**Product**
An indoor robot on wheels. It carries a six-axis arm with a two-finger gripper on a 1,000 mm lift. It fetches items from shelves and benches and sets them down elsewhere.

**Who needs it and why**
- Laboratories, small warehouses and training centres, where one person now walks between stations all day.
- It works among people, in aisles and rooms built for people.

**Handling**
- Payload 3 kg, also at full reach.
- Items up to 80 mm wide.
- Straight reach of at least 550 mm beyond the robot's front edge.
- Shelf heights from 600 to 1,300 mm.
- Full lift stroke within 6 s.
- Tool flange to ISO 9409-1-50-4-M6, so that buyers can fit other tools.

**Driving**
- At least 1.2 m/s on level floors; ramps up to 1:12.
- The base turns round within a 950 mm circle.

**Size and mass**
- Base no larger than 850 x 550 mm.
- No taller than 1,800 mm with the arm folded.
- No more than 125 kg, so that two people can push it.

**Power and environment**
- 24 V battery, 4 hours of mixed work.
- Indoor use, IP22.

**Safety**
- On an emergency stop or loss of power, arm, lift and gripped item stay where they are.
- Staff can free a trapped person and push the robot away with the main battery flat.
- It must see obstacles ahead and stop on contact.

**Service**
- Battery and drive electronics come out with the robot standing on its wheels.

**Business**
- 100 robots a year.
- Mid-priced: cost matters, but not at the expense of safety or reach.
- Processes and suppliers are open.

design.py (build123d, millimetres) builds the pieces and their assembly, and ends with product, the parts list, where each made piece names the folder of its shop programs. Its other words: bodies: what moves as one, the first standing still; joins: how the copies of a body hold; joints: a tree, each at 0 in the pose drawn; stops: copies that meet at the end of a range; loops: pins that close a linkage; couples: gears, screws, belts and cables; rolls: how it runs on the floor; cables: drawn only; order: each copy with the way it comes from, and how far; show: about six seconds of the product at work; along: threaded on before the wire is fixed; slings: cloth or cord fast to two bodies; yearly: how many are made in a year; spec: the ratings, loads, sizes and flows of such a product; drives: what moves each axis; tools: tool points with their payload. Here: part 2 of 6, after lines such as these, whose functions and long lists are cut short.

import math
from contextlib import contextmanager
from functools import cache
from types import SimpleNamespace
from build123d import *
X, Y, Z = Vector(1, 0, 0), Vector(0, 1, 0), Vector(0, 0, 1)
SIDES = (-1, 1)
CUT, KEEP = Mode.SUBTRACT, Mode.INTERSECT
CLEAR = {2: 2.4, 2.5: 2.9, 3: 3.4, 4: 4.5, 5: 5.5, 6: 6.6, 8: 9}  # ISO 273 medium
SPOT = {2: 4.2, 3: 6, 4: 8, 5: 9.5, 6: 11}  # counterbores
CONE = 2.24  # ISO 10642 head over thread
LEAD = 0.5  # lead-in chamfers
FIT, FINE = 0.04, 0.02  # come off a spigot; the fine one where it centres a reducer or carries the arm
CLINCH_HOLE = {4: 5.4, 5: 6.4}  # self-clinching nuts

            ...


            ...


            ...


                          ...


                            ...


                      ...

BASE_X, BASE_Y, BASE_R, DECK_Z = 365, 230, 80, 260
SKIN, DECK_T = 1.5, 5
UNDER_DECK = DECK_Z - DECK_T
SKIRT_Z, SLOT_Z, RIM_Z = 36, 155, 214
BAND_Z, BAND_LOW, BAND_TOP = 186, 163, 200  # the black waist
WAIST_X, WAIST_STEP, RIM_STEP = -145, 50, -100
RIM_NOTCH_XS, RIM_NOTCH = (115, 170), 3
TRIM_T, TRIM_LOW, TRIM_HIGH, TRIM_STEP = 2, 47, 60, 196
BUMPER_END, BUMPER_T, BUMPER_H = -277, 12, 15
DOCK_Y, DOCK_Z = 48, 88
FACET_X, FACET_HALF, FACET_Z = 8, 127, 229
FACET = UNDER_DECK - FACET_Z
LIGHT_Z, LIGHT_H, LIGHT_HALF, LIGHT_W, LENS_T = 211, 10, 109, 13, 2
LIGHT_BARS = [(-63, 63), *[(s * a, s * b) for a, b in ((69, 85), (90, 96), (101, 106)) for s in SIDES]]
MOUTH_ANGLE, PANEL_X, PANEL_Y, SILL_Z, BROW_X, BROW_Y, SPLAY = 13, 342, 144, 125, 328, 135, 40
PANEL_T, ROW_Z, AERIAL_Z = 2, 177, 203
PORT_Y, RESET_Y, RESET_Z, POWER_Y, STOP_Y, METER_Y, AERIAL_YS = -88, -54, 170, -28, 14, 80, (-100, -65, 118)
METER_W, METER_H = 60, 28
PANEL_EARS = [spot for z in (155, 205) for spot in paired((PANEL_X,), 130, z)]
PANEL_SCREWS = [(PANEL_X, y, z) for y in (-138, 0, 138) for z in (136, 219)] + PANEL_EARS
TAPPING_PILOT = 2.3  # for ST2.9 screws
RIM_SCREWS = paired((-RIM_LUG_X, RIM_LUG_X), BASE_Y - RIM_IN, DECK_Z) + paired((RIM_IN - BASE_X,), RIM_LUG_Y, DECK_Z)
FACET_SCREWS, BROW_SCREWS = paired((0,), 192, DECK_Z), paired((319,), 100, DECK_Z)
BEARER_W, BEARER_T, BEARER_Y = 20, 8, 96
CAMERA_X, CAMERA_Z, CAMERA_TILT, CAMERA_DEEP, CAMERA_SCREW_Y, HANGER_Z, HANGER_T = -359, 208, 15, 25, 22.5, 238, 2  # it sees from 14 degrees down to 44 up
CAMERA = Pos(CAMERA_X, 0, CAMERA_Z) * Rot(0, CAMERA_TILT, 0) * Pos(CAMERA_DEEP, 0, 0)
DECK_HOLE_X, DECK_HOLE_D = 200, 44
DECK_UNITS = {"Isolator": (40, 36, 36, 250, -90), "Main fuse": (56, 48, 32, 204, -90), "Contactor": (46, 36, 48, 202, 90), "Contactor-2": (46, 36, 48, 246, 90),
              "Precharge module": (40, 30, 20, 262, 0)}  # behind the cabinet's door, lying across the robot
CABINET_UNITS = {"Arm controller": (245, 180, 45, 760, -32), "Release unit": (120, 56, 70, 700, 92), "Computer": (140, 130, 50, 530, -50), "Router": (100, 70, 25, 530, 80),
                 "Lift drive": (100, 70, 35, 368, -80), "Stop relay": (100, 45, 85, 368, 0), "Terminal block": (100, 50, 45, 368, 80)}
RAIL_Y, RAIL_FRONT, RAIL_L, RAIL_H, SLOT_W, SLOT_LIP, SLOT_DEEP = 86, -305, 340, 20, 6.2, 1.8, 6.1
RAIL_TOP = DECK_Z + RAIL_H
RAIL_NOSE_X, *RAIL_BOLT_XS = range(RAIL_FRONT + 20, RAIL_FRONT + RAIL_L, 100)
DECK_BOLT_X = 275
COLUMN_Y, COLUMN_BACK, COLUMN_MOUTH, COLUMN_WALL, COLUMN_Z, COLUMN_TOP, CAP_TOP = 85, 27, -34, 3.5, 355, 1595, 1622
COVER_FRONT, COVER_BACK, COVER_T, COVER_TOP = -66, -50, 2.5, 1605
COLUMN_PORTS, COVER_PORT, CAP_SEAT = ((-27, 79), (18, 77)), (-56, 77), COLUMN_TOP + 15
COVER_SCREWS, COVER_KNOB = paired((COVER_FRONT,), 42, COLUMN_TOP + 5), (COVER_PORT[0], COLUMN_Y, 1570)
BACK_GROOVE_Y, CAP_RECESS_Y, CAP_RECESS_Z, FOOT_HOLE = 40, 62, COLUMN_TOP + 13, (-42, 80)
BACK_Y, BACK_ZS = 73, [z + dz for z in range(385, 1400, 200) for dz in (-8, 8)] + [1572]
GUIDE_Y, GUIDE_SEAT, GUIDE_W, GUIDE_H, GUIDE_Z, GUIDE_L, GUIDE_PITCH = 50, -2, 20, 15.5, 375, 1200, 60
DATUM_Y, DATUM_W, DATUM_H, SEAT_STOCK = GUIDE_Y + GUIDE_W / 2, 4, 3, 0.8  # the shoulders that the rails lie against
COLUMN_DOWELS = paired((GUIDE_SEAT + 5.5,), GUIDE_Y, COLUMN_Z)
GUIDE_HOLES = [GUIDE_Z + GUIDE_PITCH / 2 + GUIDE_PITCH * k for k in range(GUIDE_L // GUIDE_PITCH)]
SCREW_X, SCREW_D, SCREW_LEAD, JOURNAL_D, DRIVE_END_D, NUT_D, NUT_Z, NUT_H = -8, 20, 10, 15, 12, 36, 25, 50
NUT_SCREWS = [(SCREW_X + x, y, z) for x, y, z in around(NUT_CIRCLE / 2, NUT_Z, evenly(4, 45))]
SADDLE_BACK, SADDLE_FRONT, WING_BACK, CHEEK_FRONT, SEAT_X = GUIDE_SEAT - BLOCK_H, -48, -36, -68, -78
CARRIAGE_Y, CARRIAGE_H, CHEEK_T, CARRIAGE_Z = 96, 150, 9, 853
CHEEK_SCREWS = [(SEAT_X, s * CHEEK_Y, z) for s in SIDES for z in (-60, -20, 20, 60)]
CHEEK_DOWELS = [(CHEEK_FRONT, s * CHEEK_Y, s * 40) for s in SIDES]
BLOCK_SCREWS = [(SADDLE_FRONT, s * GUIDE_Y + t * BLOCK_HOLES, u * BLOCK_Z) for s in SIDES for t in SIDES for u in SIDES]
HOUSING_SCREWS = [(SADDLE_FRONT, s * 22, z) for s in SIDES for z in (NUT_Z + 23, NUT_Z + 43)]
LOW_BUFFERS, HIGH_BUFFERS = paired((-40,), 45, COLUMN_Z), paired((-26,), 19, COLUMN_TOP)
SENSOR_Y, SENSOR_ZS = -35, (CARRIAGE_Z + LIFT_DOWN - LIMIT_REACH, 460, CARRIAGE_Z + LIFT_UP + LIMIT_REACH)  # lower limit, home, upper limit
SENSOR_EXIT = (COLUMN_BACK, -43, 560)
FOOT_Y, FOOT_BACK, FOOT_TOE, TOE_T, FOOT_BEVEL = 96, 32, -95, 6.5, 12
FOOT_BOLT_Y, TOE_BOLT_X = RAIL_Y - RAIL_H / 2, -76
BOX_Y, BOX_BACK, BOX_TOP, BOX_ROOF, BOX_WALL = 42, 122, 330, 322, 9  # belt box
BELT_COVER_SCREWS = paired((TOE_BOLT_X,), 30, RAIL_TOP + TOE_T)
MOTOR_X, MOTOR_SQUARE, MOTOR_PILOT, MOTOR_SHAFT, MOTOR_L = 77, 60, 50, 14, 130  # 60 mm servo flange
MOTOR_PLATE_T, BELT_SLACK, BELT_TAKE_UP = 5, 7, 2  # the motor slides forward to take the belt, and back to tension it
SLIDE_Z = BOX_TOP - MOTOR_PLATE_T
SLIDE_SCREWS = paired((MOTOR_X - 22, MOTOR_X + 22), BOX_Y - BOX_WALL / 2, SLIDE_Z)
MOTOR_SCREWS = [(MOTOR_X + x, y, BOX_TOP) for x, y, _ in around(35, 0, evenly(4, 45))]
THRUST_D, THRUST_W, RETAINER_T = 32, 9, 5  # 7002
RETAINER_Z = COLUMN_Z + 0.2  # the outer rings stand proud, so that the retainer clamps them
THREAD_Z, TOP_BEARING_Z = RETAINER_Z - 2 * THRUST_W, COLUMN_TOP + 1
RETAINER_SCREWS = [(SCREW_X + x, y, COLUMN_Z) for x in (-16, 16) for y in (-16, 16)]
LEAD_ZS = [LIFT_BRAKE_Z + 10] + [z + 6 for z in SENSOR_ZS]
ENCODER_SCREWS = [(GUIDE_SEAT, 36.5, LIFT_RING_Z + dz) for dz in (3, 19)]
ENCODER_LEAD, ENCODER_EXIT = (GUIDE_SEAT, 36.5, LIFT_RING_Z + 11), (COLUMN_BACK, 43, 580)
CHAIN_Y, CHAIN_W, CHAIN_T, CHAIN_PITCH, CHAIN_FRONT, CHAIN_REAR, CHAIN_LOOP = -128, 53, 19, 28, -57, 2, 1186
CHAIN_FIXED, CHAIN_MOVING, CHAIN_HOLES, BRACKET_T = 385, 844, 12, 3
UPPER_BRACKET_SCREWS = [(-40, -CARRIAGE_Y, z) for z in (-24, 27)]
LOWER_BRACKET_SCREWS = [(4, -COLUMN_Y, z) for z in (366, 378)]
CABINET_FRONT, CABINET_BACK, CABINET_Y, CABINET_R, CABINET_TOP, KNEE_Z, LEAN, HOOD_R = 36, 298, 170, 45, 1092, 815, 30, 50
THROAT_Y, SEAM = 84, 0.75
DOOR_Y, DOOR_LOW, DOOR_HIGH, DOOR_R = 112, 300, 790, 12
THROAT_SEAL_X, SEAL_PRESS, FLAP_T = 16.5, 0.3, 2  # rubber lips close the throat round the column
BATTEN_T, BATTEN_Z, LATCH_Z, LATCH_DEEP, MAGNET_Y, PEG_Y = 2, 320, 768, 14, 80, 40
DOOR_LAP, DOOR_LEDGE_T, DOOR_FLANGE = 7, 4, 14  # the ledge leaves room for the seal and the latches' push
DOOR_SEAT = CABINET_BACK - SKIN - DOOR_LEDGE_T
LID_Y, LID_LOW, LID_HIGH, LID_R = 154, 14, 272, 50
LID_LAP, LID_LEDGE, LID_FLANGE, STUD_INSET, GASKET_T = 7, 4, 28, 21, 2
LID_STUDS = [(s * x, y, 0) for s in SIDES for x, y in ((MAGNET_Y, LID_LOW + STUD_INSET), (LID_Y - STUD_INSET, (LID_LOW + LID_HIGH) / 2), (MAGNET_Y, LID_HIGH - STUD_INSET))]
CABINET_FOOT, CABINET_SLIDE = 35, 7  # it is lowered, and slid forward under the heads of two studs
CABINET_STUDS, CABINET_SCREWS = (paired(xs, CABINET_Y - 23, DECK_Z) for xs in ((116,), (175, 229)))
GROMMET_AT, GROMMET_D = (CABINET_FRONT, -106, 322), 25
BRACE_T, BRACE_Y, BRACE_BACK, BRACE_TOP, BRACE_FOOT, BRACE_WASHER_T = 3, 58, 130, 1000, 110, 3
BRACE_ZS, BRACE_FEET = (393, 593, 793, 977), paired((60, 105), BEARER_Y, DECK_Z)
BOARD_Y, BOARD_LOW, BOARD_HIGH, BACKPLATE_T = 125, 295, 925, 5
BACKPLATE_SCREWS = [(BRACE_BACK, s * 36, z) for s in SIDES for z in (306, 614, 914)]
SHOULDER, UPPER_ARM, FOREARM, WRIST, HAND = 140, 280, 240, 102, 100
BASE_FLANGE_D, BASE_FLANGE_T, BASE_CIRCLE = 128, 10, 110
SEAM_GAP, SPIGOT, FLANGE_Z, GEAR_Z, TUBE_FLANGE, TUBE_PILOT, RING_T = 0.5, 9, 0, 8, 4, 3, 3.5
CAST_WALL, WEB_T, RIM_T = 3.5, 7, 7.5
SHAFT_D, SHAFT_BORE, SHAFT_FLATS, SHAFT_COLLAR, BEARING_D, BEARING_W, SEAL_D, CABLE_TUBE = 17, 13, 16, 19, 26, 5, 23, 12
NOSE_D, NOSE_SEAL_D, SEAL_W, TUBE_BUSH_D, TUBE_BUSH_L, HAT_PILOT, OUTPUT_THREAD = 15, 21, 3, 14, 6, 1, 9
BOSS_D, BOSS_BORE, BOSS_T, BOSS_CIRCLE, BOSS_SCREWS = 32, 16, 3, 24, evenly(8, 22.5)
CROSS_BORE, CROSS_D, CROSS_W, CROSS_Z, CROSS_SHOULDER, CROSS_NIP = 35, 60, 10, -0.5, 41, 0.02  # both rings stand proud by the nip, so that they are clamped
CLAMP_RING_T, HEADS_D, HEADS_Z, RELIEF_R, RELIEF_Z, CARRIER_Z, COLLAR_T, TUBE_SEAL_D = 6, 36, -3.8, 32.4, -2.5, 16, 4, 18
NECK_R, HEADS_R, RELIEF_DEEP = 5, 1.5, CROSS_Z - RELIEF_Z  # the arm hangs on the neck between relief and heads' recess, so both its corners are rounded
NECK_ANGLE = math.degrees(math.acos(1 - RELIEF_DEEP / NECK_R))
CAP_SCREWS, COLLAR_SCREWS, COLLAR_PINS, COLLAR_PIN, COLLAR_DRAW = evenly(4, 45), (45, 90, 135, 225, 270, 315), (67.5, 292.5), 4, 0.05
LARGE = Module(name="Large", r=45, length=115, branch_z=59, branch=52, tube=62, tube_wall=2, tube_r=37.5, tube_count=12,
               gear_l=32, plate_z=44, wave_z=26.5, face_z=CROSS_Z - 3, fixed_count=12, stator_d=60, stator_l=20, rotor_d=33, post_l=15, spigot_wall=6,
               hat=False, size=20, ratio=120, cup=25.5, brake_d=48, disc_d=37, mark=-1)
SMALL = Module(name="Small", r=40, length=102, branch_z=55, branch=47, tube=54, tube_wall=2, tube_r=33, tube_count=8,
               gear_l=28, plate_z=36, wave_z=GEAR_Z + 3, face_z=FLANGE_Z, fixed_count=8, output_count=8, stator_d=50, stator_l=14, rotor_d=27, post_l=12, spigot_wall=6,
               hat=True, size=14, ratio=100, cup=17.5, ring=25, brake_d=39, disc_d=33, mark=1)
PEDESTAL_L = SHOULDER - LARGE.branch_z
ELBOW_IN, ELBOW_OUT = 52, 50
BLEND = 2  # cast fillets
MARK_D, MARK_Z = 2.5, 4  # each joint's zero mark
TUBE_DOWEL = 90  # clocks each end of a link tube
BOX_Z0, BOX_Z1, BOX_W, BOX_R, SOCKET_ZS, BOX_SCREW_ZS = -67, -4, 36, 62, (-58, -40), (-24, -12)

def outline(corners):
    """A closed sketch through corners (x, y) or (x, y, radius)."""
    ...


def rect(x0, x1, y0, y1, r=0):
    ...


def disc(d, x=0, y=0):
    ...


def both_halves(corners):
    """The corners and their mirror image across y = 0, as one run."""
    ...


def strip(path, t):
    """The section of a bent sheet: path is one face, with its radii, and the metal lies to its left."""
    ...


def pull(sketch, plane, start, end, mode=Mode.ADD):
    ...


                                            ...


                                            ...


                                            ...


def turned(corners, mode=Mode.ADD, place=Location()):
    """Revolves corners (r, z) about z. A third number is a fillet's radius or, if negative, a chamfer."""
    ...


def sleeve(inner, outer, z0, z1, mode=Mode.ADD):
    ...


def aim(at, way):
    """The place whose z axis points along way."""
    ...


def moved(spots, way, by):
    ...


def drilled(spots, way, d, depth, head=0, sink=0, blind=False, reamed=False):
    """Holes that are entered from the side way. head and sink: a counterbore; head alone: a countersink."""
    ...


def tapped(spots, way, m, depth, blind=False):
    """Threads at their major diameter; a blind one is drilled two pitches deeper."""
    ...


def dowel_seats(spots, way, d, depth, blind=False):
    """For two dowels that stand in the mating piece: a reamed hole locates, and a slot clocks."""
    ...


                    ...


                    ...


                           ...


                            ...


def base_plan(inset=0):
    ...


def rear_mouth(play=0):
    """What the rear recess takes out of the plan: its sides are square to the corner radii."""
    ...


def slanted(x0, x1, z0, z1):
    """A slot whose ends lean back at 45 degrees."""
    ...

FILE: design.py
def trim(side):
    """Rubber strip along the skirt's lower edge, higher round the rear corner."""
    x, y = BASE_X + TRIM_T, BASE_Y + TRIM_T
    with BuildPart() as part:
        along_z(strip([(BUMPER_END + 1, -y), (x, -y, BASE_R + TRIM_T), (x, -DOCK_Y - 1)], TRIM_T), SKIRT_Z, TRIM_HIGH)
        along_y(slanted(-BASE_X, TRIM_STEP, TRIM_LOW, TRIM_HIGH), -y, 0, CUT)
        if side > 0:
            mirror(about=Plane.XZ, mode=Mode.REPLACE)
    return part.part


def make_left_trim(): return trim(-1)
def make_right_trim(): return trim(1)


def facet_notch(x=0, rise=FACET):
    return outline([(x - FACET_HALF, FACET_Z), (x + FACET_HALF, FACET_Z), (x + FACET_HALF + rise, FACET_Z + rise), (x - FACET_HALF - rise, FACET_Z + rise)])


def make_rim():
    with BuildPart() as part:
        with BuildSketch(Plane.XY.offset(BAND_TOP)):
            add(base_plan())
            add(base_plan(SKIN), mode=CUT)
            add(rear_mouth(), mode=CUT)
        extrude(amount=UNDER_DECK - BAND_TOP)
        with BuildSketch(Plane.XZ):
            add(outline([(-BASE_X - 1, BAND_TOP), (RIM_STEP, BAND_TOP), (RIM_STEP - 11, RIM_Z), (-BASE_X - 1, RIM_Z)]))
            add(facet_notch(FACET_X))
            with Locations(*[(x, BAND_TOP) for x in RIM_NOTCH_XS]):
                Rectangle(RIM_NOTCH, 2 * RIM_NOTCH)
            for a, b in LIGHT_BARS:
                add(rect(FACET_X + a, FACET_X + b, LIGHT_Z - LIGHT_H / 2, LIGHT_Z + LIGHT_H / 2, 1.5))
        extrude(amount=BASE_Y, both=True, mode=CUT)
    return part.part


def make_camera_hanger():
    """Welded inside the rim; it holds the camera at the mouth of the slot, above the scanner's plane."""
    back, toe = CAMERA.position, (CAMERA * Pos(0, 0, -7)).position
    with BuildPart() as part:
        along_y(strip([(SKIN - BASE_X, HANGER_Z), (back.X + (HANGER_Z - back.Z) * tan(CAMERA_TILT), HANGER_Z, HANGER_T), (toe.X, toe.Z)], HANGER_T), -32, 32)
        for ys, d in (((-CAMERA_SCREW_Y, CAMERA_SCREW_Y), CLEAR[3]), ((0,), 7)):
            drilled(spots_on(CAMERA, [(HANGER_T, y, 0) for y in ys]), Plane(CAMERA).x_dir, d, HANGER_T)
    return part.part


def splayed(x, y, reach=44):
    """The plan of the rear recess, which opens from x, y backwards."""
    return outline(both_halves([(x, -y), (x + reach, -y - reach * tan(SPLAY))]))


def make_deck():
    with BuildPart() as part:
        with BuildSketch(Plane.XY.offset(UNDER_DECK)):
            add(base_plan())
            for s in SIDES:
                add(outline([(FACET_X + t * (FACET_HALF + u), s * (BASE_Y - FACET + u)) for t, u in ((-1, 0), (1, 0), (1, FACET), (-1, FACET))]), mode=CUT)
            add(splayed(BROW_X, BROW_Y), mode=CUT)
            add(disc(DECK_HOLE_D, DECK_HOLE_X), mode=CUT)
        extrude(amount=DECK_T)
        drilled(RIM_SCREWS + FACET_SCREWS + BROW_SCREWS, Z, CLEAR[4], DECK_T, head=4 * CONE)
        drilled(paired(RAIL_BOLT_XS, BEARER_Y, DECK_Z), Z, CLEAR[5], DECK_T)
        drilled(BRACE_FEET + paired((DECK_BOLT_X,), BEARER_Y, DECK_Z), Z, CLEAR[6], DECK_T)
        tapped(CABINET_SCREWS + CABINET_STUDS + paired((RAIL_NOSE_X,), BEARER_Y, DECK_Z), Z, 5, DECK_T)
        tapped([(x, y, DECK_Z) for l, w, h, ux, uy in DECK_UNITS.values() for y, x, _ in ears(l, uy, ux, 0)], Z, 4, DECK_T)
    return part.part


def make_light_housing():
    """Forms the facets of a side notch, and holds the lens behind the rim's windows. y = 0 is the rim's outside."""
    low, half, top = LIGHT_Z - LIGHT_W / 2, FACET_HALF + FACET + 4, UNDER_DECK
    boss = BASE_Y - FACET_SCREWS[1][1]
    with BuildPart() as part:
        along_x(outline([(SKIN, RIM_Z + 8), (SKIN + 3, RIM_Z + 8), (FACET + 5, top - 5), (FACET + 5, top), (SKIN, top)]), -half, half)
        along_x(rect(SKIN, 11, low - 1.8, FACET_Z), -LIGHT_HALF - 2.5, LIGHT_HALF + 2.5)
        along_z(rect(-FACET_X - 7, FACET_X + 7, FACET, boss + 7, 5), top - 10, top)
        extrude(Plane.XZ * facet_notch(rise=FACET + 2), amount=(FACET + 2) * math.sqrt(2), dir=(0, 1, 1), mode=CUT)
        along_x(rect(0, SKIN + LENS_T, low - 0.3, low + LIGHT_W + 0.3), -LIGHT_HALF - 0.3, LIGHT_HALF + 0.3, CUT)
        along_x(rect(0, 9, LIGHT_Z - 5.3, LIGHT_Z + 5.3), -LIGHT_HALF + 1, LIGHT_HALF - 1, CUT)
        drilled([(0, 11, LIGHT_Z)], Y, 5, 2)
        drilled([(s * FACET_X, boss, top) for s in SIDES], Z, 5, 10)
    return part.part


def brow_plane():
    """The slope over the rear panel, with z pointing out of it."""
    return Plane(((PANEL_X + BROW_X) / 2, 0, (FACET_Z + UNDER_DECK) / 2), x_dir=(0, 1, 0), z_dir=(FACET, 0, PANEL_X - BROW_X))


def make_rear_surround():
    back, top = BASE_X + 1, UNDER_DECK
    with BuildPart() as part:
        along_y(outline([(PANEL_X - 5, SILL_Z - 3), (back, SILL_Z - 3), (back, top), (BROW_X - 9, top), (PANEL_X - 5, FACET_Z - 8)]), -BASE_Y, BASE_Y)
        for limit in (splayed(BROW_X - 15, BROW_Y - 7, 60), base_plan(), rear_mouth(0.3)):
            along_z(limit, 0, top, KEEP)
        with BuildPart(mode=CUT):
            along_y(outline([(PANEL_X, SILL_Z), (back, SILL_Z), (back, top), (BROW_X, top), (PANEL_X, FACET_Z)]), -BASE_Y, BASE_Y)
            along_z(splayed(BROW_X, BROW_Y), 0, top, KEEP)
        for x, y, _ in BROW_SCREWS:
            along_z(rect(x - 5.5, BROW_X - 2, y - 6, y + 6, 3), top - 7.5, top)
        along_x(rect(10 - PANEL_Y, PANEL_Y - 10, SILL_Z + 20, RIM_Z, 5), PANEL_X - 5, PANEL_X, CUT)
        for _, y, z in PANEL_EARS:
            along_x(rect(y, math.copysign(PANEL_Y - 9, y), z - 3.5, z + 3.5), PANEL_X - 5, PANEL_X)
        for _, y, z in PANEL_SCREWS:
            along_x(disc(7, y, z), PANEL_X - 9, PANEL_X)
        pull(rect(-LIGHT_HALF - 0.3, LIGHT_HALF + 0.3, -LIGHT_W / 2 - 0.3, LIGHT_W / 2 + 0.3), brow_plane(), -10, -SKIN, CUT)
        for a, b in LIGHT_BARS:
            pull(rect(a, b, -LIGHT_H / 2, LIGHT_H / 2, 1.5), brow_plane(), -SKIN, 0, CUT)
        drilled(at_z(BROW_SCREWS, top), Z, 5, 7.5)
        drilled(PANEL_SCREWS, X, TAPPING_PILOT, 9)
    return part.part


def make_lens():
    with BuildPart() as part:
        along_z(rect(-LIGHT_HALF, LIGHT_HALF, -LIGHT_W / 2, LIGHT_W / 2, 1), -LENS_T, 0)
    return part.part


def make_rear_panel():
    face = PANEL_X + PANEL_T
    with BuildPart() as part:
        with BuildSketch(Plane.YZ.offset(PANEL_X)):
            add(rect(-PANEL_Y, PANEL_Y, SILL_Z + 2, FACET_Z - 2, 3))
            with Locations((METER_Y, ROW_Z)):
                Rectangle(METER_W + 0.4, METER_H + 0.4, mode=CUT)
        extrude(amount=PANEL_T)
        drilled([(face, y, ROW_Z) for y in (PORT_Y, POWER_Y, STOP_Y)], X, 22.3, PANEL_T)  # IEC 60947-5-1 D22
        drilled([(face, RESET_Y, RESET_Z)] + [(face, y, AERIAL_Z) for y in AERIAL_YS], X, 12.3, PANEL_T)
        drilled(at_x(PANEL_SCREWS, face), X, CLEAR[3], PANEL_T)
    return part.part


def make_deck_rail():
    mouth, lip, half = SLOT_W / 2, SLOT_LIP, RAIL_H / 2
    slot = outline(both_halves([(half + 1, mouth), (half - lip, mouth), (half - lip, 5.5), (half - 3.4, 5.5), (half - SLOT_DEEP, 3)]))
    with BuildPart() as part:
        with BuildSketch(Plane.YZ):
            RectangleRounded(2 * RAIL_H, RAIL_H, 1.5)
            for s in SIDES:
                for angle in (90, 270, 90 - 90 * s):
                    add(Location((s * half, 0), angle) * slot, mode=CUT)
                add(disc(4.2, s * half), mode=CUT)
            RectangleRounded(6, RAIL_H - 4, 1, mode=CUT)
        extrude(amount=RAIL_L)
        drilled([(x - RAIL_FRONT, half, half) for x in (RAIL_NOSE_X, *RAIL_BOLT_XS)], Z, CLEAR[5], RAIL_H, head=SPOT[5], sink=SLOT_DEEP)
    return part.part


# ---------------------------------------------------------------- lift


def make_foot():
    """Stands on the deck rails, carries column and motor, and houses the belt."""
    inside = FOOT_Y - BOX_WALL
    with BuildPart() as part:
        bevel = COLUMN_Z - FOOT_BEVEL
        along_x(outline([(-FOOT_Y, RAIL_TOP), (FOOT_Y, RAIL_TOP), (FOOT_Y, bevel), (FOOT_Y - FOOT_BEVEL, COLUMN_Z), (FOOT_BEVEL - FOOT_Y, COLUMN_Z), (-FOOT_Y, bevel)]), COVER_FRONT, FOOT_BACK)
        along_z(outline(both_halves([(FOOT_TOE, -FOOT_Y, 3), (FOOT_BACK, -FOOT_Y), (FOOT_BACK, -BOX_Y, 11), (BOX_BACK, -BOX_Y, 11)])), RAIL_TOP, RAIL_TOP + TOE_T)
        along_z(outline(both_halves([(0, -FOOT_Y), (FOOT_BACK, -FOOT_Y), (FOOT_BACK, -BOX_Y, 11), (BOX_BACK, -BOX_Y, 11)])), RAIL_TOP, SLIDE_Z)
        back, front = FOOT_BACK - BOX_WALL, COVER_FRONT + BOX_WALL
        pocket = [(front, -62, 9), (-22, -62, 6), (-22, -inside + 6, 9), (back, -inside + 6, 9), (back, BOX_WALL - BOX_Y, 6), (BOX_BACK - BOX_WALL, BOX_WALL - BOX_Y, 9)]
        along_z(outline(both_halves(pocket)), RAIL_TOP, BOX_ROOF, CUT)
        along_z(rect(MOTOR_X - 32, BOX_BACK - BOX_WALL, BOX_WALL - BOX_Y, BOX_Y - BOX_WALL, 9), BOX_ROOF, SLIDE_Z, CUT)
        along_z(disc(THRUST_D - 4, SCREW_X), BOX_ROOF, COLUMN_Z, CUT)
        along_z(disc(THRUST_D, SCREW_X), THREAD_Z, COLUMN_Z, CUT)
        tall = COLUMN_Z - RAIL_TOP
        drilled(paired((TOE_BOLT_X,), FOOT_BOLT_Y, RAIL_TOP + TOE_T), Z, CLEAR[6], TOE_T)
        drilled(BELT_COVER_SCREWS, Z, CLEAR[4], TOE_T, head=4 * CONE)
        for x, y in COLUMN_PORTS:
            drilled(paired((x,), y, RAIL_TOP), -Z, CLEAR[5], tall, head=SPOT[5], sink=BOX_ROOF - RAIL_TOP + 3)
        dowel_seats(COLUMN_DOWELS, Z, 4, 9, blind=True)
        drilled(paired(COVER_PORT[:1], COVER_PORT[1], COLUMN_Z), Z, 4, 9, blind=True, reamed=True)
        drilled(paired(FOOT_HOLE[:1], FOOT_HOLE[1], COLUMN_Z), Z, 3.5, 6, blind=True)
        tapped(SLIDE_SCREWS, Z, 4, 9, blind=True)
        tapped(RETAINER_SCREWS, Z, 4, 9, blind=True)
        tapped(LOW_BUFFERS, Z, 5, 10, blind=True)
    return part.part


def make_belt_cover():
    """A drawer: its tail stands on the deck, and it pulls out forwards between the rails."""
    tail = BOX_BACK - 2 * SKIN
    with BuildPart() as part:
        along_z(outline(both_halves([(TOE_BOLT_X - 10, -64, 3), (FOOT_BACK, -64, 3), (FOOT_BACK, -BOX_Y, 3), (tail - 6, -BOX_Y)])), RAIL_TOP - SKIN, RAIL_TOP)
        along_y(strip([(BOX_BACK, DECK_Z), (BOX_BACK, RAIL_TOP, 2 * SKIN), (tail - 6, RAIL_TOP)], SKIN), -BOX_Y, BOX_Y)
        drilled(at_z(BELT_COVER_SCREWS, RAIL_TOP), Z, CLINCH_HOLE[4], SKIN)
    return part.part


def make_motor_plate():
    with BuildPart() as part:
        with BuildSketch(Plane.XY.offset(SLIDE_Z)):
            add(rect(MOTOR_X - 34, MOTOR_X + 40, -BOX_Y - 3, BOX_Y + 3, 4))
            add(disc(MOTOR_PILOT + 0.2, MOTOR_X), mode=CUT)
            with Locations(*[(x + (BELT_SLACK - BELT_TAKE_UP) / 2, y) for x, y, _ in SLIDE_SCREWS]):
                SlotCenterToCenter(BELT_SLACK + BELT_TAKE_UP, CLEAR[4], mode=CUT)
        extrude(amount=MOTOR_PLATE_T)
        tapped(MOTOR_SCREWS, Z, 5, MOTOR_PLATE_T)
    return part.part


def make_retainer():
    with BuildPart() as part:
        with BuildSketch(Plane((SCREW_X, 0, RETAINER_Z))):
            RectangleRounded(46, 46, 6)
            Circle(THRUST_D / 2 - 3, mode=CUT)
        extrude(amount=RETAINER_T)
        drilled(at_z(RETAINER_SCREWS, RETAINER_Z + RETAINER_T), Z, CLEAR[4], RETAINER_T)
    return part.part


def column_section(stock=0):
    """Two closed boxes carry the rails; the screw runs in the channel between them. stock: what is milled off the rails' seats and shoulders."""
    rib = [(GUIDE_SEAT, DATUM_Y + DATUM_W, 1), (GUIDE_SEAT - DATUM_H, DATUM_Y + DATUM_W, 1), (GUIDE_SEAT - DATUM_H, DATUM_Y - stock), (GUIDE_SEAT - stock, DATUM_Y - stock)]
    wall, floor, box = COLUMN_Y - COLUMN_WALL, COLUMN_BACK - COLUMN_WALL, 31
    grooves = [(x + dx, COLUMN_Y - dy) for x in (13, -11) for dx, dy in ((3, 0), (2, 1), (-2, 1), (-3, 0))]
    back = [(COLUMN_BACK - dx, BACK_GROOVE_Y + dy) for dx, dy in ((0, -1.2), (0.8, -0.6), (0.8, 0.6), (0, 1.2))]
    half = [*back, (COLUMN_BACK, COLUMN_Y, 9), *grooves, (COLUMN_MOUTH, COLUMN_Y, 2), (COLUMN_MOUTH, 73.5, 1), (-21, 73.5, 2), (-19, wall, 2), (GUIDE_SEAT, wall, 1), *rib, (GUIDE_SEAT - stock, box), (floor, box, 2)]
    top, pad = GUIDE_SEAT + 3, GUIDE_SEAT + 11
    room = [(top, box + 3, 1), (top, GUIDE_Y - 6, 1), (pad, GUIDE_Y - 6, 2), (pad, GUIDE_Y + 6, 2), (top, GUIDE_Y + 6, 1), (top, wall, 1), (12, wall, 1), (12, 67, 2), (floor, 67, 1), (floor, box + 3, 1)]
    return outline(both_halves(half)).cut(*[outline([(x, s * y, r) for x, y, r in room]) for s in SIDES]).face()


def make_column():
    with BuildPart() as part:
        along_z(column_section(), COLUMN_Z, COLUMN_TOP)
        ports = [p for x, y in COLUMN_PORTS for p in paired((x,), y, COLUMN_Z)]
        tapped(ports, -Z, 5, 13, blind=True)
        tapped(at_z(ports, COLUMN_TOP), Z, 5, 13, blind=True)
        drilled(COLUMN_DOWELS, -Z, 4, 9, blind=True, reamed=True)
        drilled(at_z(COLUMN_DOWELS, COLUMN_TOP), Z, 4, 9, blind=True, reamed=True)
        tapped([(GUIDE_SEAT, s * GUIDE_Y, z) for s in SIDES for z in GUIDE_HOLES], -X, 5, 11)
        tapped([(GUIDE_SEAT, SENSOR_Y - 1.5, z - 8) for z in SENSOR_ZS] + ENCODER_SCREWS, -X, 3, 3)
        tapped([(COLUMN_BACK, s * BACK_Y, z) for s in SIDES for z in BACK_ZS], X, 6, 15)
        tapped(LOWER_BRACKET_SCREWS, -Y, 3, COLUMN_WALL)
        drilled([(GUIDE_SEAT, SENSOR_Y - 2.5, z) for z in LEAD_ZS] + [ENCODER_LEAD], -X, 3, 3)  # sensor, brake and encoder leads
        drilled([SENSOR_EXIT, ENCODER_EXIT], X, 10, COLUMN_WALL)
    return part.part


def cover_section():
    x, y, t = COVER_FRONT, COLUMN_Y, COVER_T
    return outline(both_halves([(x, 58, 5), (x + 3, y, 9), (COVER_BACK, y, 1), (COVER_BACK, 72, 2), (x + t + 1.5, 70, 2), (x + t, 58, 40)]))

def make_front_cover():
    """Stands on two pins in the foot, and draws out upward once the top cap is off."""
    with BuildPart() as part:
        along_z(cover_section(), COLUMN_Z, COVER_TOP)
        drilled(paired(COVER_PORT[:1], COVER_PORT[1], COLUMN_Z), -Z, 4.2, 10, blind=True)
        tapped(paired(COVER_PORT[:1], COVER_PORT[1], COVER_TOP), Z, 4, 12, blind=True)
        drilled(COVER_SCREWS, -X, CLEAR[3], COVER_T, head=3 * CONE)
        tapped([COVER_KNOB], Y, 4, 7, blind=True)
    return part.part


def make_top_cap():
    tall, ((side_x, side_y), (rear_x, rear_y)) = CAP_TOP - COLUMN_TOP, COLUMN_PORTS
    with BuildPart() as part:
        along_z(rect(COVER_FRONT, COLUMN_BACK, -COLUMN_Y, COLUMN_Y, 13), COLUMN_TOP, CAP_TOP)
        fillet(part.edges().group_by(Axis.Z)[-1], 12)
        along_y(rect(COVER_FRONT, COVER_BACK + 0.5, COLUMN_TOP, COVER_TOP), -COLUMN_Y, COLUMN_Y, CUT)
        tongue = [(COVER_FRONT + COVER_T, 50, 2), (COVER_BACK + 0.5, 50, 6.5), (COVER_BACK + 0.5, 60), (COVER_BACK + 3, 60)]
        along_z(outline(both_halves(tongue)), COLUMN_TOP, COVER_TOP)
        along_z(rect(COLUMN_BACK - 2, COLUMN_BACK + 14, -CAP_RECESS_Y, CAP_RECESS_Y, 6.5), COLUMN_TOP, CAP_RECESS_Z, CUT)
        along_z(disc(THRUST_D + FIT, SCREW_X), COLUMN_TOP, COLUMN_TOP + 16, CUT)  # floating 6002
        for s in SIDES:
            along_z(rect(-42, -3, s * 30, s * 68, 9), COLUMN_TOP, CAP_TOP - 5, CUT)
            along_z(rect(side_x - 5, side_x + 5, s * (side_y - 5), s * (COLUMN_Y + 6), 5), CAP_SEAT, CAP_TOP, CUT)
            tapped([(-11, s * COLUMN_Y, COLUMN_TOP + 6)], Y * s, 5, 10, blind=True)
        drilled(paired((side_x,), side_y, CAP_SEAT), Z, CLEAR[5], CAP_SEAT - COLUMN_TOP)
        drilled(paired((rear_x,), rear_y, CAP_TOP), Z, CLEAR[5], tall, head=SPOT[5], sink=CAP_TOP - CAP_SEAT)
        drilled(paired(COVER_PORT[:1], COVER_PORT[1], CAP_TOP), Z, CLEAR[4], tall, head=SPOT[4], sink=CAP_TOP - COVER_TOP - 4)
        tapped(HIGH_BUFFERS, -Z, 5, 10, blind=True)
        tapped(moved(COVER_SCREWS, X, COVER_T), -X, 3, 7, blind=True)
        dowel_seats(at_z(COLUMN_DOWELS, COLUMN_TOP), -Z, 4, 9, blind=True)
    return part.part


def make_saddle():
    """Its wings pass through the column's side slots, and its cheeks reach round the front cover."""
    inner, thick = CARRIAGE_Y - CHEEK_T, SADDLE_BACK - SADDLE_FRONT
    half = [(SADDLE_FRONT, inner), (CHEEK_FRONT, inner), (CHEEK_FRONT, CARRIAGE_Y), (SADDLE_BACK, CARRIAGE_Y), (SADDLE_BACK, inner), (WING_BACK, inner), (WING_BACK, 72), (SADDLE_BACK, 72)]
    with BuildPart() as part:
        along_z(outline(both_halves(half)), -CARRIAGE_H / 2, CARRIAGE_H / 2)
        drilled(BLOCK_SCREWS + HOUSING_SCREWS, -X, CLEAR[5], thick, head=SPOT[5], sink=thick - 10)
        tapped(at_x(CHEEK_SCREWS, CHEEK_FRONT), -X, 5, 13, blind=True)
        drilled(CHEEK_DOWELS, -X, 4, 9, blind=True, reamed=True)
        tapped(UPPER_BRACKET_SCREWS, -Y, 3, 7, blind=True)
    return part.part


def make_nut_housing():
    with BuildPart() as part:
        with BuildSketch(Plane.XY.offset(NUT_Z)):
            add(rect(SADDLE_BACK, 2 * SCREW_X - SADDLE_BACK, -28, 28, 2))
            add(disc(NUT_D + 0.1, SCREW_X), mode=CUT)
        extrude(amount=NUT_H)
        tapped(NUT_SCREWS, -Z, 6, 12, blind=True)
        tapped(at_x(HOUSING_SCREWS, SADDLE_BACK), -X, 5, 8, blind=True)
    return part.part


def arm_seat(angles):
    return [(SEAT_X, y, z) for y, z, _ in around(BASE_CIRCLE / 2, 0, angles)]


def make_arm_plate():
    thick = CHEEK_FRONT - SEAT_X
    with BuildPart() as part:
        with BuildSketch(Plane.YZ.offset(SEAT_X)):
            RectangleRounded(2 * CARRIAGE_Y, CARRIAGE_H, 1)
            Circle(28, mode=CUT)
        extrude(amount=thick)
        along_x(rect(-CARRIAGE_Y - 1, 0, -15, 0), CHEEK_FRONT - 6, CHEEK_FRONT, CUT)  # cable way
        drilled(CHEEK_SCREWS, -X, CLEAR[5], thick)
        dowel_seats(at_x(CHEEK_DOWELS, SEAT_X), -X, 4, thick)
        drilled(arm_seat((90, 270)), -X, 6, thick, reamed=True)
        tapped(arm_seat(evenly(4, 45)), -X, 6, thick)
    return part.part


def chain_screws(x, z):
    return [(x, CHAIN_Y + s * CHAIN_HOLES, z) for s in SIDES]


def make_upper_bracket():
    x, z = CHAIN_FRONT - CHAIN_T / 2, CHAIN_MOVING - CARRIAGE_Z
    with BuildPart() as part:
        along_z(strip([(SADDLE_BACK - 2, -CARRIAGE_Y), (x - BRACKET_T, -CARRIAGE_Y, 2 * BRACKET_T), (x - BRACKET_T, CHAIN_Y - CHAIN_W / 2)], BRACKET_T), z + 6, 35)
        along_y(rect(-48, SADDLE_BACK - 2, -32, z + 6), -CARRIAGE_Y - BRACKET_T, -CARRIAGE_Y)
        drilled(UPPER_BRACKET_SCREWS, Y, CLEAR[3], BRACKET_T)
        drilled(chain_screws(x, z + 18), X, CLEAR[4], BRACKET_T)
    return part.part


def make_lower_bracket():
    x = CHAIN_REAR + CHAIN_T / 2
    with BuildPart() as part:
        along_z(strip([(x + BRACKET_T, CHAIN_Y - CHAIN_W / 2), (x + BRACKET_T, -COLUMN_Y, 2 * BRACKET_T), (-4, -COLUMN_Y)], BRACKET_T), COLUMN_Z + 4, CHAIN_FIXED + 28)
        drilled(LOWER_BRACKET_SCREWS, Y, CLEAR[3], BRACKET_T)
        drilled(chain_screws(x, CHAIN_FIXED + 18), -X, CLEAR[4], BRACKET_T)
    return part.part


# ---------------------------------------------------------------- cabinet


def make_brace():
    """A hat section from the deck to the column's back, round the lift motor."""
    t, inner = BRACE_T, BRACE_Y - BRACE_T
    with BuildPart() as part:
        along_z(strip(both_halves([(COLUMN_BACK, THROAT_Y - 2), (COLUMN_BACK, inner, 2 * t), (BRACE_BACK - t, inner, t)]), t), DECK_Z + 4 * t, BRACE_TOP)
        along_y(rect(0, 45, 0, COLUMN_Z + 8), -BASE_Y, BASE_Y, CUT)
        for s in SIDES:
            toe = [(s * inner, DECK_Z + 4 * t), (s * inner, DECK_Z, 2 * t), (s * BRACE_FOOT, DECK_Z)]
            along_x(strip(toe[::s], t), 45, BRACE_BACK - 12)
        along_x(rect(-36, 36, BOX_TOP + 10, 590, 15), BRACE_BACK - t, BRACE_BACK, CUT)  # the lift motor comes out here
        for z in (440, 680):
            along_y(rect(55, BRACE_BACK - 25, z, z + 190, 20), -BASE_Y, BASE_Y, CUT)
        drilled([(COLUMN_BACK + t, s * BACK_Y, z) for s in SIDES for z in BRACE_ZS], X, CLEAR[6], t)
        drilled(moved(BRACE_FEET, Z, t), Z, CLEAR[8], t)
        drilled(BACKPLATE_SCREWS, X, CLINCH_HOLE[5], t)
    return part.part


def make_backplate():
    face = BRACE_BACK + BACKPLATE_T
    with BuildPart() as part:
        along_x(rect(-BOARD_Y, BOARD_Y, BOARD_LOW, BOARD_HIGH, 8), BRACE_BACK, face)
        drilled(at_x(BACKPLATE_SCREWS, face), X, CLEAR[5], BACKPLATE_T)
        tapped([(face, y, z) for l, w, h, uz, uy in CABINET_UNITS.values() for z, y, _ in ears(l, uz, uy, 0)], X, 4, BACKPLATE_T)
    return part.part


def slope_plane():
    """The hood's slope from its lower edge, with y running up it."""
    return Plane((CABINET_BACK - SKIN, 0, KNEE_Z), x_dir=(0, 1, 0), z_dir=(cos(LEAN), 0, sin(LEAN)))


@cache
def cabinet_room():
    back = CABINET_BACK - SKIN
    with BuildPart() as room:
        along_z(rect(CABINET_FRONT + SKIN, back, SKIN - CABINET_Y, CABINET_Y - SKIN, CABINET_R - SKIN), DECK_Z + 0.5, CABINET_TOP)
        along_y(outline([(0, 0), (back + 10, 0), (back + 10, KNEE_Z - 10 / tan(LEAN)), (back - (CABINET_TOP - KNEE_Z) * tan(LEAN), CABINET_TOP, HOOD_R), (0, CABINET_TOP)]), -BASE_Y, BASE_Y, KEEP)
    return room.part


def door_outline(gap=0):
    return rect(gap - DOOR_Y, DOOR_Y - gap, DOOR_LOW + gap, DOOR_HIGH - gap, DOOR_R - gap)


def lid_outline(gap=0):
    y, low, high = LID_Y - gap, LID_LOW + gap, LID_HIGH - gap
    return outline([(-y, low, LID_R - gap), (y, low, LID_R - gap), (y, high, max(DOOR_R - gap, 3)), (-y, high, max(DOOR_R - gap, 3))])


def make_cabinet_shell():
    walls = [f for f in cabinet_room().faces() if abs(f.normal_at().Z) < 0.01]
    x0, x1 = CABINET_FRONT + CABINET_R + 12, CABINET_BACK - CABINET_R - 12
    with BuildPart() as part:
        add([Solid.thicken(wall, SKIN) for wall in walls])
        along_x(rect(-THROAT_Y, THROAT_Y, 0, CABINET_TOP + 1), 0, CABINET_FRONT + 2 * SKIN, CUT)
        along_x(door_outline(), CABINET_BACK - 2 * SKIN, CABINET_BACK, CUT)
        along_y(rect(x0 - 3, x1 + 3, 0, DECK_Z + 6), -BASE_Y, BASE_Y, CUT)
        for s in SIDES:  # feet
            along_x(strip([(s * (CABINET_Y - CABINET_FOOT), DECK_Z), (s * CABINET_Y, DECK_Z, 2 * SKIN), (s * CABINET_Y, DECK_Z + 6)][::s], SKIN), x0, x1)
        for x, y, _ in CABINET_STUDS:  # keyholes
            along_z(rect(x - CABINET_SLIDE, x + 3.5, y - 3.5, y + 3.5, 3), DECK_Z, DECK_Z + SKIN, CUT)
            along_z(disc(11, x - CABINET_SLIDE, y), DECK_Z, DECK_Z + SKIN, CUT)
        drilled(moved(CABINET_SCREWS, Z, SKIN), Z, CLEAR[6], SKIN)
        drilled([GROMMET_AT], -X, GROMMET_D, SKIN)
    return part.part


def make_hood():
    with BuildPart() as part:
        add([Solid.thicken(f, -SKIN) for f in cabinet_room().faces() if f.normal_at().Z > 0.1])
        along_z(rect(COLUMN_BACK + SKIN, CABINET_FRONT + 2 * SKIN, -THROAT_Y, THROAT_Y), CABINET_TOP - SKIN, CABINET_TOP)  # roofs the throat
        pull(lid_outline(), slope_plane(), -SKIN, 0, CUT)
    return part.part


def make_hood_seal():
    """A flap under the hood's tongue. It presses on the column's back, and its ears shed the water over the throat seals."""
    half = [(CABINET_FRONT + 10, THROAT_Y - 0.5), (CABINET_FRONT - 0.3, THROAT_Y - 0.5), (CABINET_FRONT - 0.3, COLUMN_Y + 4), (THROAT_SEAL_X, COLUMN_Y + 4, 2)]
    with BuildPart() as part:
        with BuildSketch(Plane.XY.offset(CABINET_TOP - SKIN)):
            add(outline(both_halves(half)))
            add(rect(COVER_FRONT, COLUMN_BACK - SEAL_PRESS, SEAL_PRESS - COLUMN_Y, COLUMN_Y - SEAL_PRESS, 9 - SEAL_PRESS), mode=CUT)
        extrude(amount=-FLAP_T)
    return part.part


THROAT_SEAL_L = CABINET_TOP - SKIN - FLAP_T - COLUMN_Z


def make_throat_seal():
    """Its foot sticks to the cabinet's front, and its lip lies on the column's side."""
    x, y, tip = CABINET_FRONT, COLUMN_Y, COLUMN_Y - SEAL_PRESS
    with BuildPart() as part:
        along_z(outline([(x, y + 0.2), (x, y + 8), (x - 1.5, y + 8), (x - 1.5, y + 2.5, 1), (THROAT_SEAL_X, tip + 1.2), (THROAT_SEAL_X, tip)]), -THROAT_SEAL_L / 2, THROAT_SEAL_L / 2)
    return part.part


def make_lid():
    with BuildPart() as part:
        along_z(lid_outline(SEAM), -SKIN, 0)
        drilled(LID_STUDS, Z, 4, SKIN)
    return part.part


def lid_ring(outer, inner, top, thickness, holes=0):
    """Runs round the lid's opening, from outer to inner inside its edge."""
    with BuildPart() as part:
        along_z(lid_outline(outer), top - thickness, top)
        along_z(lid_outline(inner), top - thickness, top, CUT)
        if holes:
            drilled(at_z(LID_STUDS, top), Z, holes, thickness)
    return part.part


def make_lid_ledge(): return lid_ring(-LID_LAP, LID_LEDGE, -SKIN, SKIN)  # closes the seam from behind
def make_lid_frame(): return lid_ring(-LID_LAP, LID_FLANGE, -2 * SKIN, BATTEN_T, CLEAR[4])
def make_lid_gasket(): return lid_ring(LID_LEDGE + 2, LID_FLANGE, GASKET_T - 2 * SKIN, GASKET_T, CLEAR[5])  # squeezed by a quarter


def make_door():
    with BuildPart() as part:
        along_x(door_outline(SEAM), CABINET_BACK - SKIN, CABINET_BACK)
        drilled(paired((CABINET_BACK,), PEG_Y, BATTEN_Z), X, 4, SKIN)
    return part.part


def make_door_ledge():
    """Flush with the doorway, so that water which comes through the seam runs out again at the bottom."""
    with BuildPart() as part:
        along_x(door_outline(-DOOR_LAP), DOOR_SEAT, DOOR_SEAT + DOOR_LEDGE_T)
        along_x(door_outline(), DOOR_SEAT, DOOR_SEAT + DOOR_LEDGE_T, CUT)
    return part.part


def make_door_frame():
    """Closes the seam from behind and carries the seal; the door hangs in it by two pegs, against two magnets."""
    with BuildPart() as part:
        along_x(door_outline(-DOOR_LAP), DOOR_SEAT - BATTEN_T, DOOR_SEAT)
        along_x(rect(DOOR_FLANGE - DOOR_Y, DOOR_Y - DOOR_FLANGE, BATTEN_Z + 12, DOOR_HIGH - DOOR_FLANGE, 3), DOOR_SEAT - BATTEN_T, DOOR_SEAT, CUT)
        for y, d in ((MAGNET_Y, 12.2), (PEG_Y, CLEAR[4])):
            drilled(paired((DOOR_SEAT,), y, BATTEN_Z), X, d, BATTEN_T)
    return part.part


def make_door_seal():
    """A V strip that opens toward the seam. Its lip folds flat when the door is pushed."""
    root, tip = DOOR_SEAT + 0.8, DOOR_SEAT + DOOR_LEDGE_T + SEAL_PRESS
    with BuildPart() as part:
        for mode, inset in ((Mode.ADD, 0), (CUT, 1.5)):
            loft([Plane.YZ.offset(x) * door_outline(gap + inset) for x, gap in ((root, 9), (tip, 3))], mode=mode)
        with BuildSketch(Plane.YZ.offset(DOOR_SEAT)):
            add(door_outline(2.5))
            add(door_outline(11), mode=CUT)
        extrude(amount=root - DOOR_SEAT)
    return part.part


def make_latch_batten():
    """Stands back from the door, so that a push works the two touch latches."""
    half, r = DOOR_Y + DOOR_LAP - 2, 2 * BATTEN_T
    with BuildPart() as part:
        along_y(strip([(-half, 0), (-half, -LATCH_DEEP, r), (half, -LATCH_DEEP, r), (half, 0)], BATTEN_T), -14, 14)
        drilled([(s * MAGNET_Y, 0, BATTEN_T - LATCH_DEEP) for s in SIDES], Z, 12.3, BATTEN_T)
    return part.part


# ---------------------------------------------------------------- arm: housings and links


def branch_place(m):
    """The face of a housing's branch, with z pointing out of it."""
    return Plane((m.branch, 0, m.branch_z), x_dir=(0, 0, -1), z_dir=(1, 0, 0)).location


def collar_holes(place, r):
    """Round a collar whose face is at place. The countersinks lie deeper than the spigot's threads, so that the screws draw it onto its seat;
    two pins clock the joint and take its torque."""
    for angles, z, sizes in ((COLLAR_SCREWS, -SPIGOT / 2 - COLLAR_DRAW, dict(d=CLEAR[3], head=3 * CONE)), (COLLAR_PINS, -SPIGOT / 2, dict(d=COLLAR_PIN, reamed=True))):
        for angle in angles:
            mouth, foot = spots_on(place, around(r - 0.2 if "head" in sizes else r + 0.3, z, [angle]) + [(0, 0, z)])
            drilled([mouth], (Vector(mouth) - Vector(foot)).normalized(), depth=6, **sizes)


def collar_seat(place, m):
    turned([(0, 0), (m.bore + LEAD, 0), (m.bore, -LEAD), (m.bore, -SPIGOT), (0, -SPIGOT)], CUT, place)


def tube_seat(place, m):
    turned([(0, 0), (m.tube / 2 + LEAD, 0), (m.tube / 2, -LEAD), (m.tube / 2, -TUBE_PILOT - 0.5), (0, -TUBE_PILOT - 0.5)], CUT, place)


def tube_holes(place, m):
    tapped(spots_on(place, around(m.tube_r, 0, m.tube_screws)), Plane(place).z_dir, 3, 7, blind=True)
    drilled(spots_on(place, around(m.tube_r, 0, [TUBE_DOWEL])), Plane(place).z_dir, 3, 7, blind=True, reamed=True)


def barrel_room(m, stock=0):
    """Corners of a housing's inside, from the output end to the cap; stock is left on the bored faces."""
    wall, web, rim = m.r - CAST_WALL, m.r - 12 - stock, m.r - 8 - stock
    return [(m.bore - stock, m.ledge - stock), (web, m.ledge - stock), (web, m.ledge + WEB_T), (wall, m.ledge + WEB_T, 2.5), (wall, m.length - RIM_T, 2.5), (rim, m.length - RIM_T)]


def branch_pocket(m):
    """The cored room in the branch, which follows the barrel, and the window for the leads."""
    with BuildPart() as room:
        along_x(disc(m.tube - 6, 0, m.branch_z), m.r - 13, m.branch + 1)
        sleeve(0, 2 * m.r + 1, 0, m.length, CUT)
        fillet(room.edges().filter_by(GeomType.BSPLINE), BLEND)
        along_x(disc(26, 0, m.ledge + WEB_T + 13), m.r - 14, m.branch + 1)
    return room.part


def tee(m, front, rear, face):
    """The outside of a housing: barrel and branch, blended."""
    with BuildPart() as part:
        turned([(0, front), (m.r, front), (m.r, rear), (0, rear)])
        along_x(disc(2 * m.r - 0.6, 0, m.branch_z), 0, face)
        fillet(part.edges().filter_by(GeomType.BSPLINE), BLEND)
    return part.part


def housing(m, tube):
    """A cast T: the barrel takes a drive, the branch a link tube or the next joint's output flange."""
    with BuildPart() as part:
        add(tee(m, SEAM_GAP, m.length, m.branch))
        turned([(0, 0), (m.bore + LEAD, 0), (m.bore + LEAD, SEAM_GAP), (m.bore, SEAM_GAP + LEAD), *barrel_room(m), (m.r - 8, m.length - LEAD), (m.r - 8 + LEAD, m.length), (0, m.length)], CUT)
        add(branch_pocket(m), mode=CUT)
        (tube_seat if tube else collar_seat)(branch_place(m), m)
        tapped(around(m.fixed_r, m.ledge, m.fixed_screws), -Z, 3, WEB_T + 1)
        tapped(around(m.cap_r, m.length, CAP_SCREWS), Z, 2, 5.5, blind=True)
        tube_holes(branch_place(m), m) if tube else collar_holes(branch_place(m), m.r - 0.3)
        drilled([(m.mark * m.r, 0, MARK_Z)], X * m.mark, MARK_D, 1.2, blind=True)
    return part.part


def make_shoulder_housing(): return housing(LARGE, tube=False)
def make_arm_housing(): return housing(LARGE, tube=True)
def make_forearm_housing(): return housing(SMALL, tube=True)
def make_wrist_housing(): return housing(SMALL, tube=False)


def elbow_bend(wall=0):
    """A ball on the crossing of the axes, with a barrel to the collar (z = 0) and a cone to the forearm's seat (+x)."""
    r, tip = LARGE.r - wall, SMALL.r - wall
    with BuildPart() as bend:
        turned([(0, 0), (r, 0), (r, -ELBOW_IN - r, r), (0, -ELBOW_IN - r)])
        turned([(0, 0), (r - 0.6, 0), (tip, ELBOW_OUT - 6), (tip, ELBOW_OUT), (0, ELBOW_OUT)], place=aim((0, 0, -ELBOW_IN), X))
    return bend.part


def elbow_seat():
    return Plane((ELBOW_OUT, 0, -ELBOW_IN), x_dir=(0, 0, -1), z_dir=(1, 0, 0)).location


def elbow_room():
    with BuildPart() as room:
        add(elbow_bend(CAST_WALL))
        along_z(disc(2 * LARGE.r + 20), -13, 0, CUT)
        along_x(disc(2 * SMALL.r + 20, 0, -ELBOW_IN), ELBOW_OUT - 12, ELBOW_OUT, CUT)
        for plane, axis in ((Plane.YZ, Axis.X), (Plane.XY, Axis.Z)):
            fillet(room.faces().filter_by(plane).sort_by(axis)[-1].edges(), BLEND)
        along_z(disc(2 * LARGE.bore - 8), -15, 1)
        along_x(disc(SMALL.tube - 6, 0, -ELBOW_IN), ELBOW_OUT - 22, ELBOW_OUT + 1)
    return room.part


def make_elbow():
    with BuildPart() as part:
        add(elbow_bend())
        add(elbow_room(), mode=CUT)
        collar_seat(Location(), LARGE)
        tube_seat(elbow_seat(), SMALL)
        collar_holes(Location(), LARGE.r - 0.3)
        tube_holes(elbow_seat(), SMALL)
    return part.part


def link_tube(m, length, far):
    """far: the angle of the dowel at the outer end."""
    r, flange, pilot = m.tube / 2, m.r - 1, (m.tube - FIT) / 2
    end = [(r - m.tube_wall, -TUBE_PILOT), (pilot, -TUBE_PILOT, -LEAD), (pilot, 0), (flange, 0), (flange, TUBE_FLANGE), (r, TUBE_FLANGE, 2)]
    with BuildPart() as part:
        turned(end + [(c[0], length - c[1], *c[2:]) for c in reversed(end)])
        drilled(around(m.tube_r, 0, m.tube_screws), -Z, CLEAR[3], TUBE_FLANGE)
        drilled(around(m.tube_r, length, m.tube_screws), Z, CLEAR[3], TUBE_FLANGE)
        drilled(around(m.tube_r, 0, [TUBE_DOWEL]), -Z, 3, TUBE_FLANGE, reamed=True)
        drilled(around(m.tube_r, length, [far]), Z, 3, TUBE_FLANGE, reamed=True)
    return part.part


UPPER_TUBE_L, FORE_TUBE_L = UPPER_ARM - 2 * LARGE.branch, FOREARM - ELBOW_OUT - SMALL.branch
def make_upper_tube(): return link_tube(LARGE, UPPER_TUBE_L, -TUBE_DOWEL)
def make_forearm_tube(): return link_tube(SMALL, FORE_TUBE_L, TUBE_DOWEL)


def hat_face():
    """Corners of the end that meets a small reducer: seal land, pilot over the output ring, seats of the nose seal and the cable tube."""
    m = SMALL
    ring, seal, tube, lip = m.ring + FINE / 2, NOSE_SEAL_D / 2, CABLE_TUBE / 2 + FINE / 2, CABLE_TUBE / 2 - 1
    return [(m.land, 0), (m.land, GEAR_Z + 2, -0.8), (ring, GEAR_Z + 2, -0.3), (ring, GEAR_Z), (seal, GEAR_Z, -0.3), (seal, GEAR_Z - SEAL_W), (tube, GEAR_Z - SEAL_W, -0.3),
            (tube, m.tube_z), (lip, m.tube_z), (lip, FLANGE_Z), (m.recess, FLANGE_Z)]


def cup_face():
    """Corners of the end that meets a large reducer: seal land, room for the bearing collar, seat on hub and inner ring, room for the screws' heads."""
    land, seat, bore, heads = LARGE.land, CROSS_SHOULDER / 2, BOSS_BORE / 2, HEADS_D / 2
    return [(land, 0), (land, GEAR_Z, -0.8), (RELIEF_R, GEAR_Z, -0.3), (RELIEF_R, RELIEF_Z), (seat + RELIEF_DEEP / tan(NECK_ANGLE), RELIEF_Z, NECK_R), (seat, CROSS_Z),
            (bore, CROSS_Z, -0.3), (bore, HEADS_Z), (heads, HEADS_Z, HEADS_R), (heads, -SPIGOT, -LEAD)]


def boss_holes(top, depth):
    drilled(around(BOSS_CIRCLE / 2, top, BOSS_SCREWS), Z, CLEAR[5], depth)


def make_pedestal():
    m, seat = LARGE, -PEDESTAL_L
    with BuildPart() as part:
        turned([(m.r - 4, seat, -LEAD), (BASE_FLANGE_D / 2, seat, -LEAD), (BASE_FLANGE_D / 2, seat + BASE_FLANGE_T, -1), (m.r, seat + BASE_FLANGE_T, 3), (m.r, 0, -0.3), *cup_face(), (m.r - 4, -SPIGOT, 1)])
        boss_holes(CROSS_Z, CROSS_Z - HEADS_Z)
        drilled(around(BASE_CIRCLE / 2, seat + BASE_FLANGE_T, evenly(4, 45)), Z, CLEAR[6], BASE_FLANGE_T, head=SPOT[6], sink=5)
        dowel_seats(around(BASE_CIRCLE / 2, seat, (90, 270)), -Z, 6, 6, blind=True)
        drilled([(0, m.r, sum(SOCKET_ZS) / 2)], Y, 16, 6)
        tapped([(0, m.r, z) for z in BOX_SCREW_ZS], Y, 3, 4.5)
    return part.part


def make_connector_box():
    with BuildPart() as part:
        along_z(rect(-BOX_W / 2, BOX_W / 2, 30, BOX_R, 4), BOX_Z0, BOX_Z1)
        along_z(rect(3 - BOX_W / 2, BOX_W / 2 - 3, 30, BOX_R - 4, 1), BOX_Z0 + 1.5, BOX_SCREW_ZS[0] - 7, CUT)
        sleeve(0, 2 * LARGE.r, BOX_Z0, BOX_Z1, CUT)
        drilled([(0, BOX_R, z) for z in SOCKET_ZS], Y, 12.3, 4)
        drilled([(0, BOX_R, z) for z in BOX_SCREW_ZS], Y, CLEAR[3], BOX_R - LARGE.r + 1, head=6.5, sink=BOX_R - LARGE.r - 5)
    return part.part
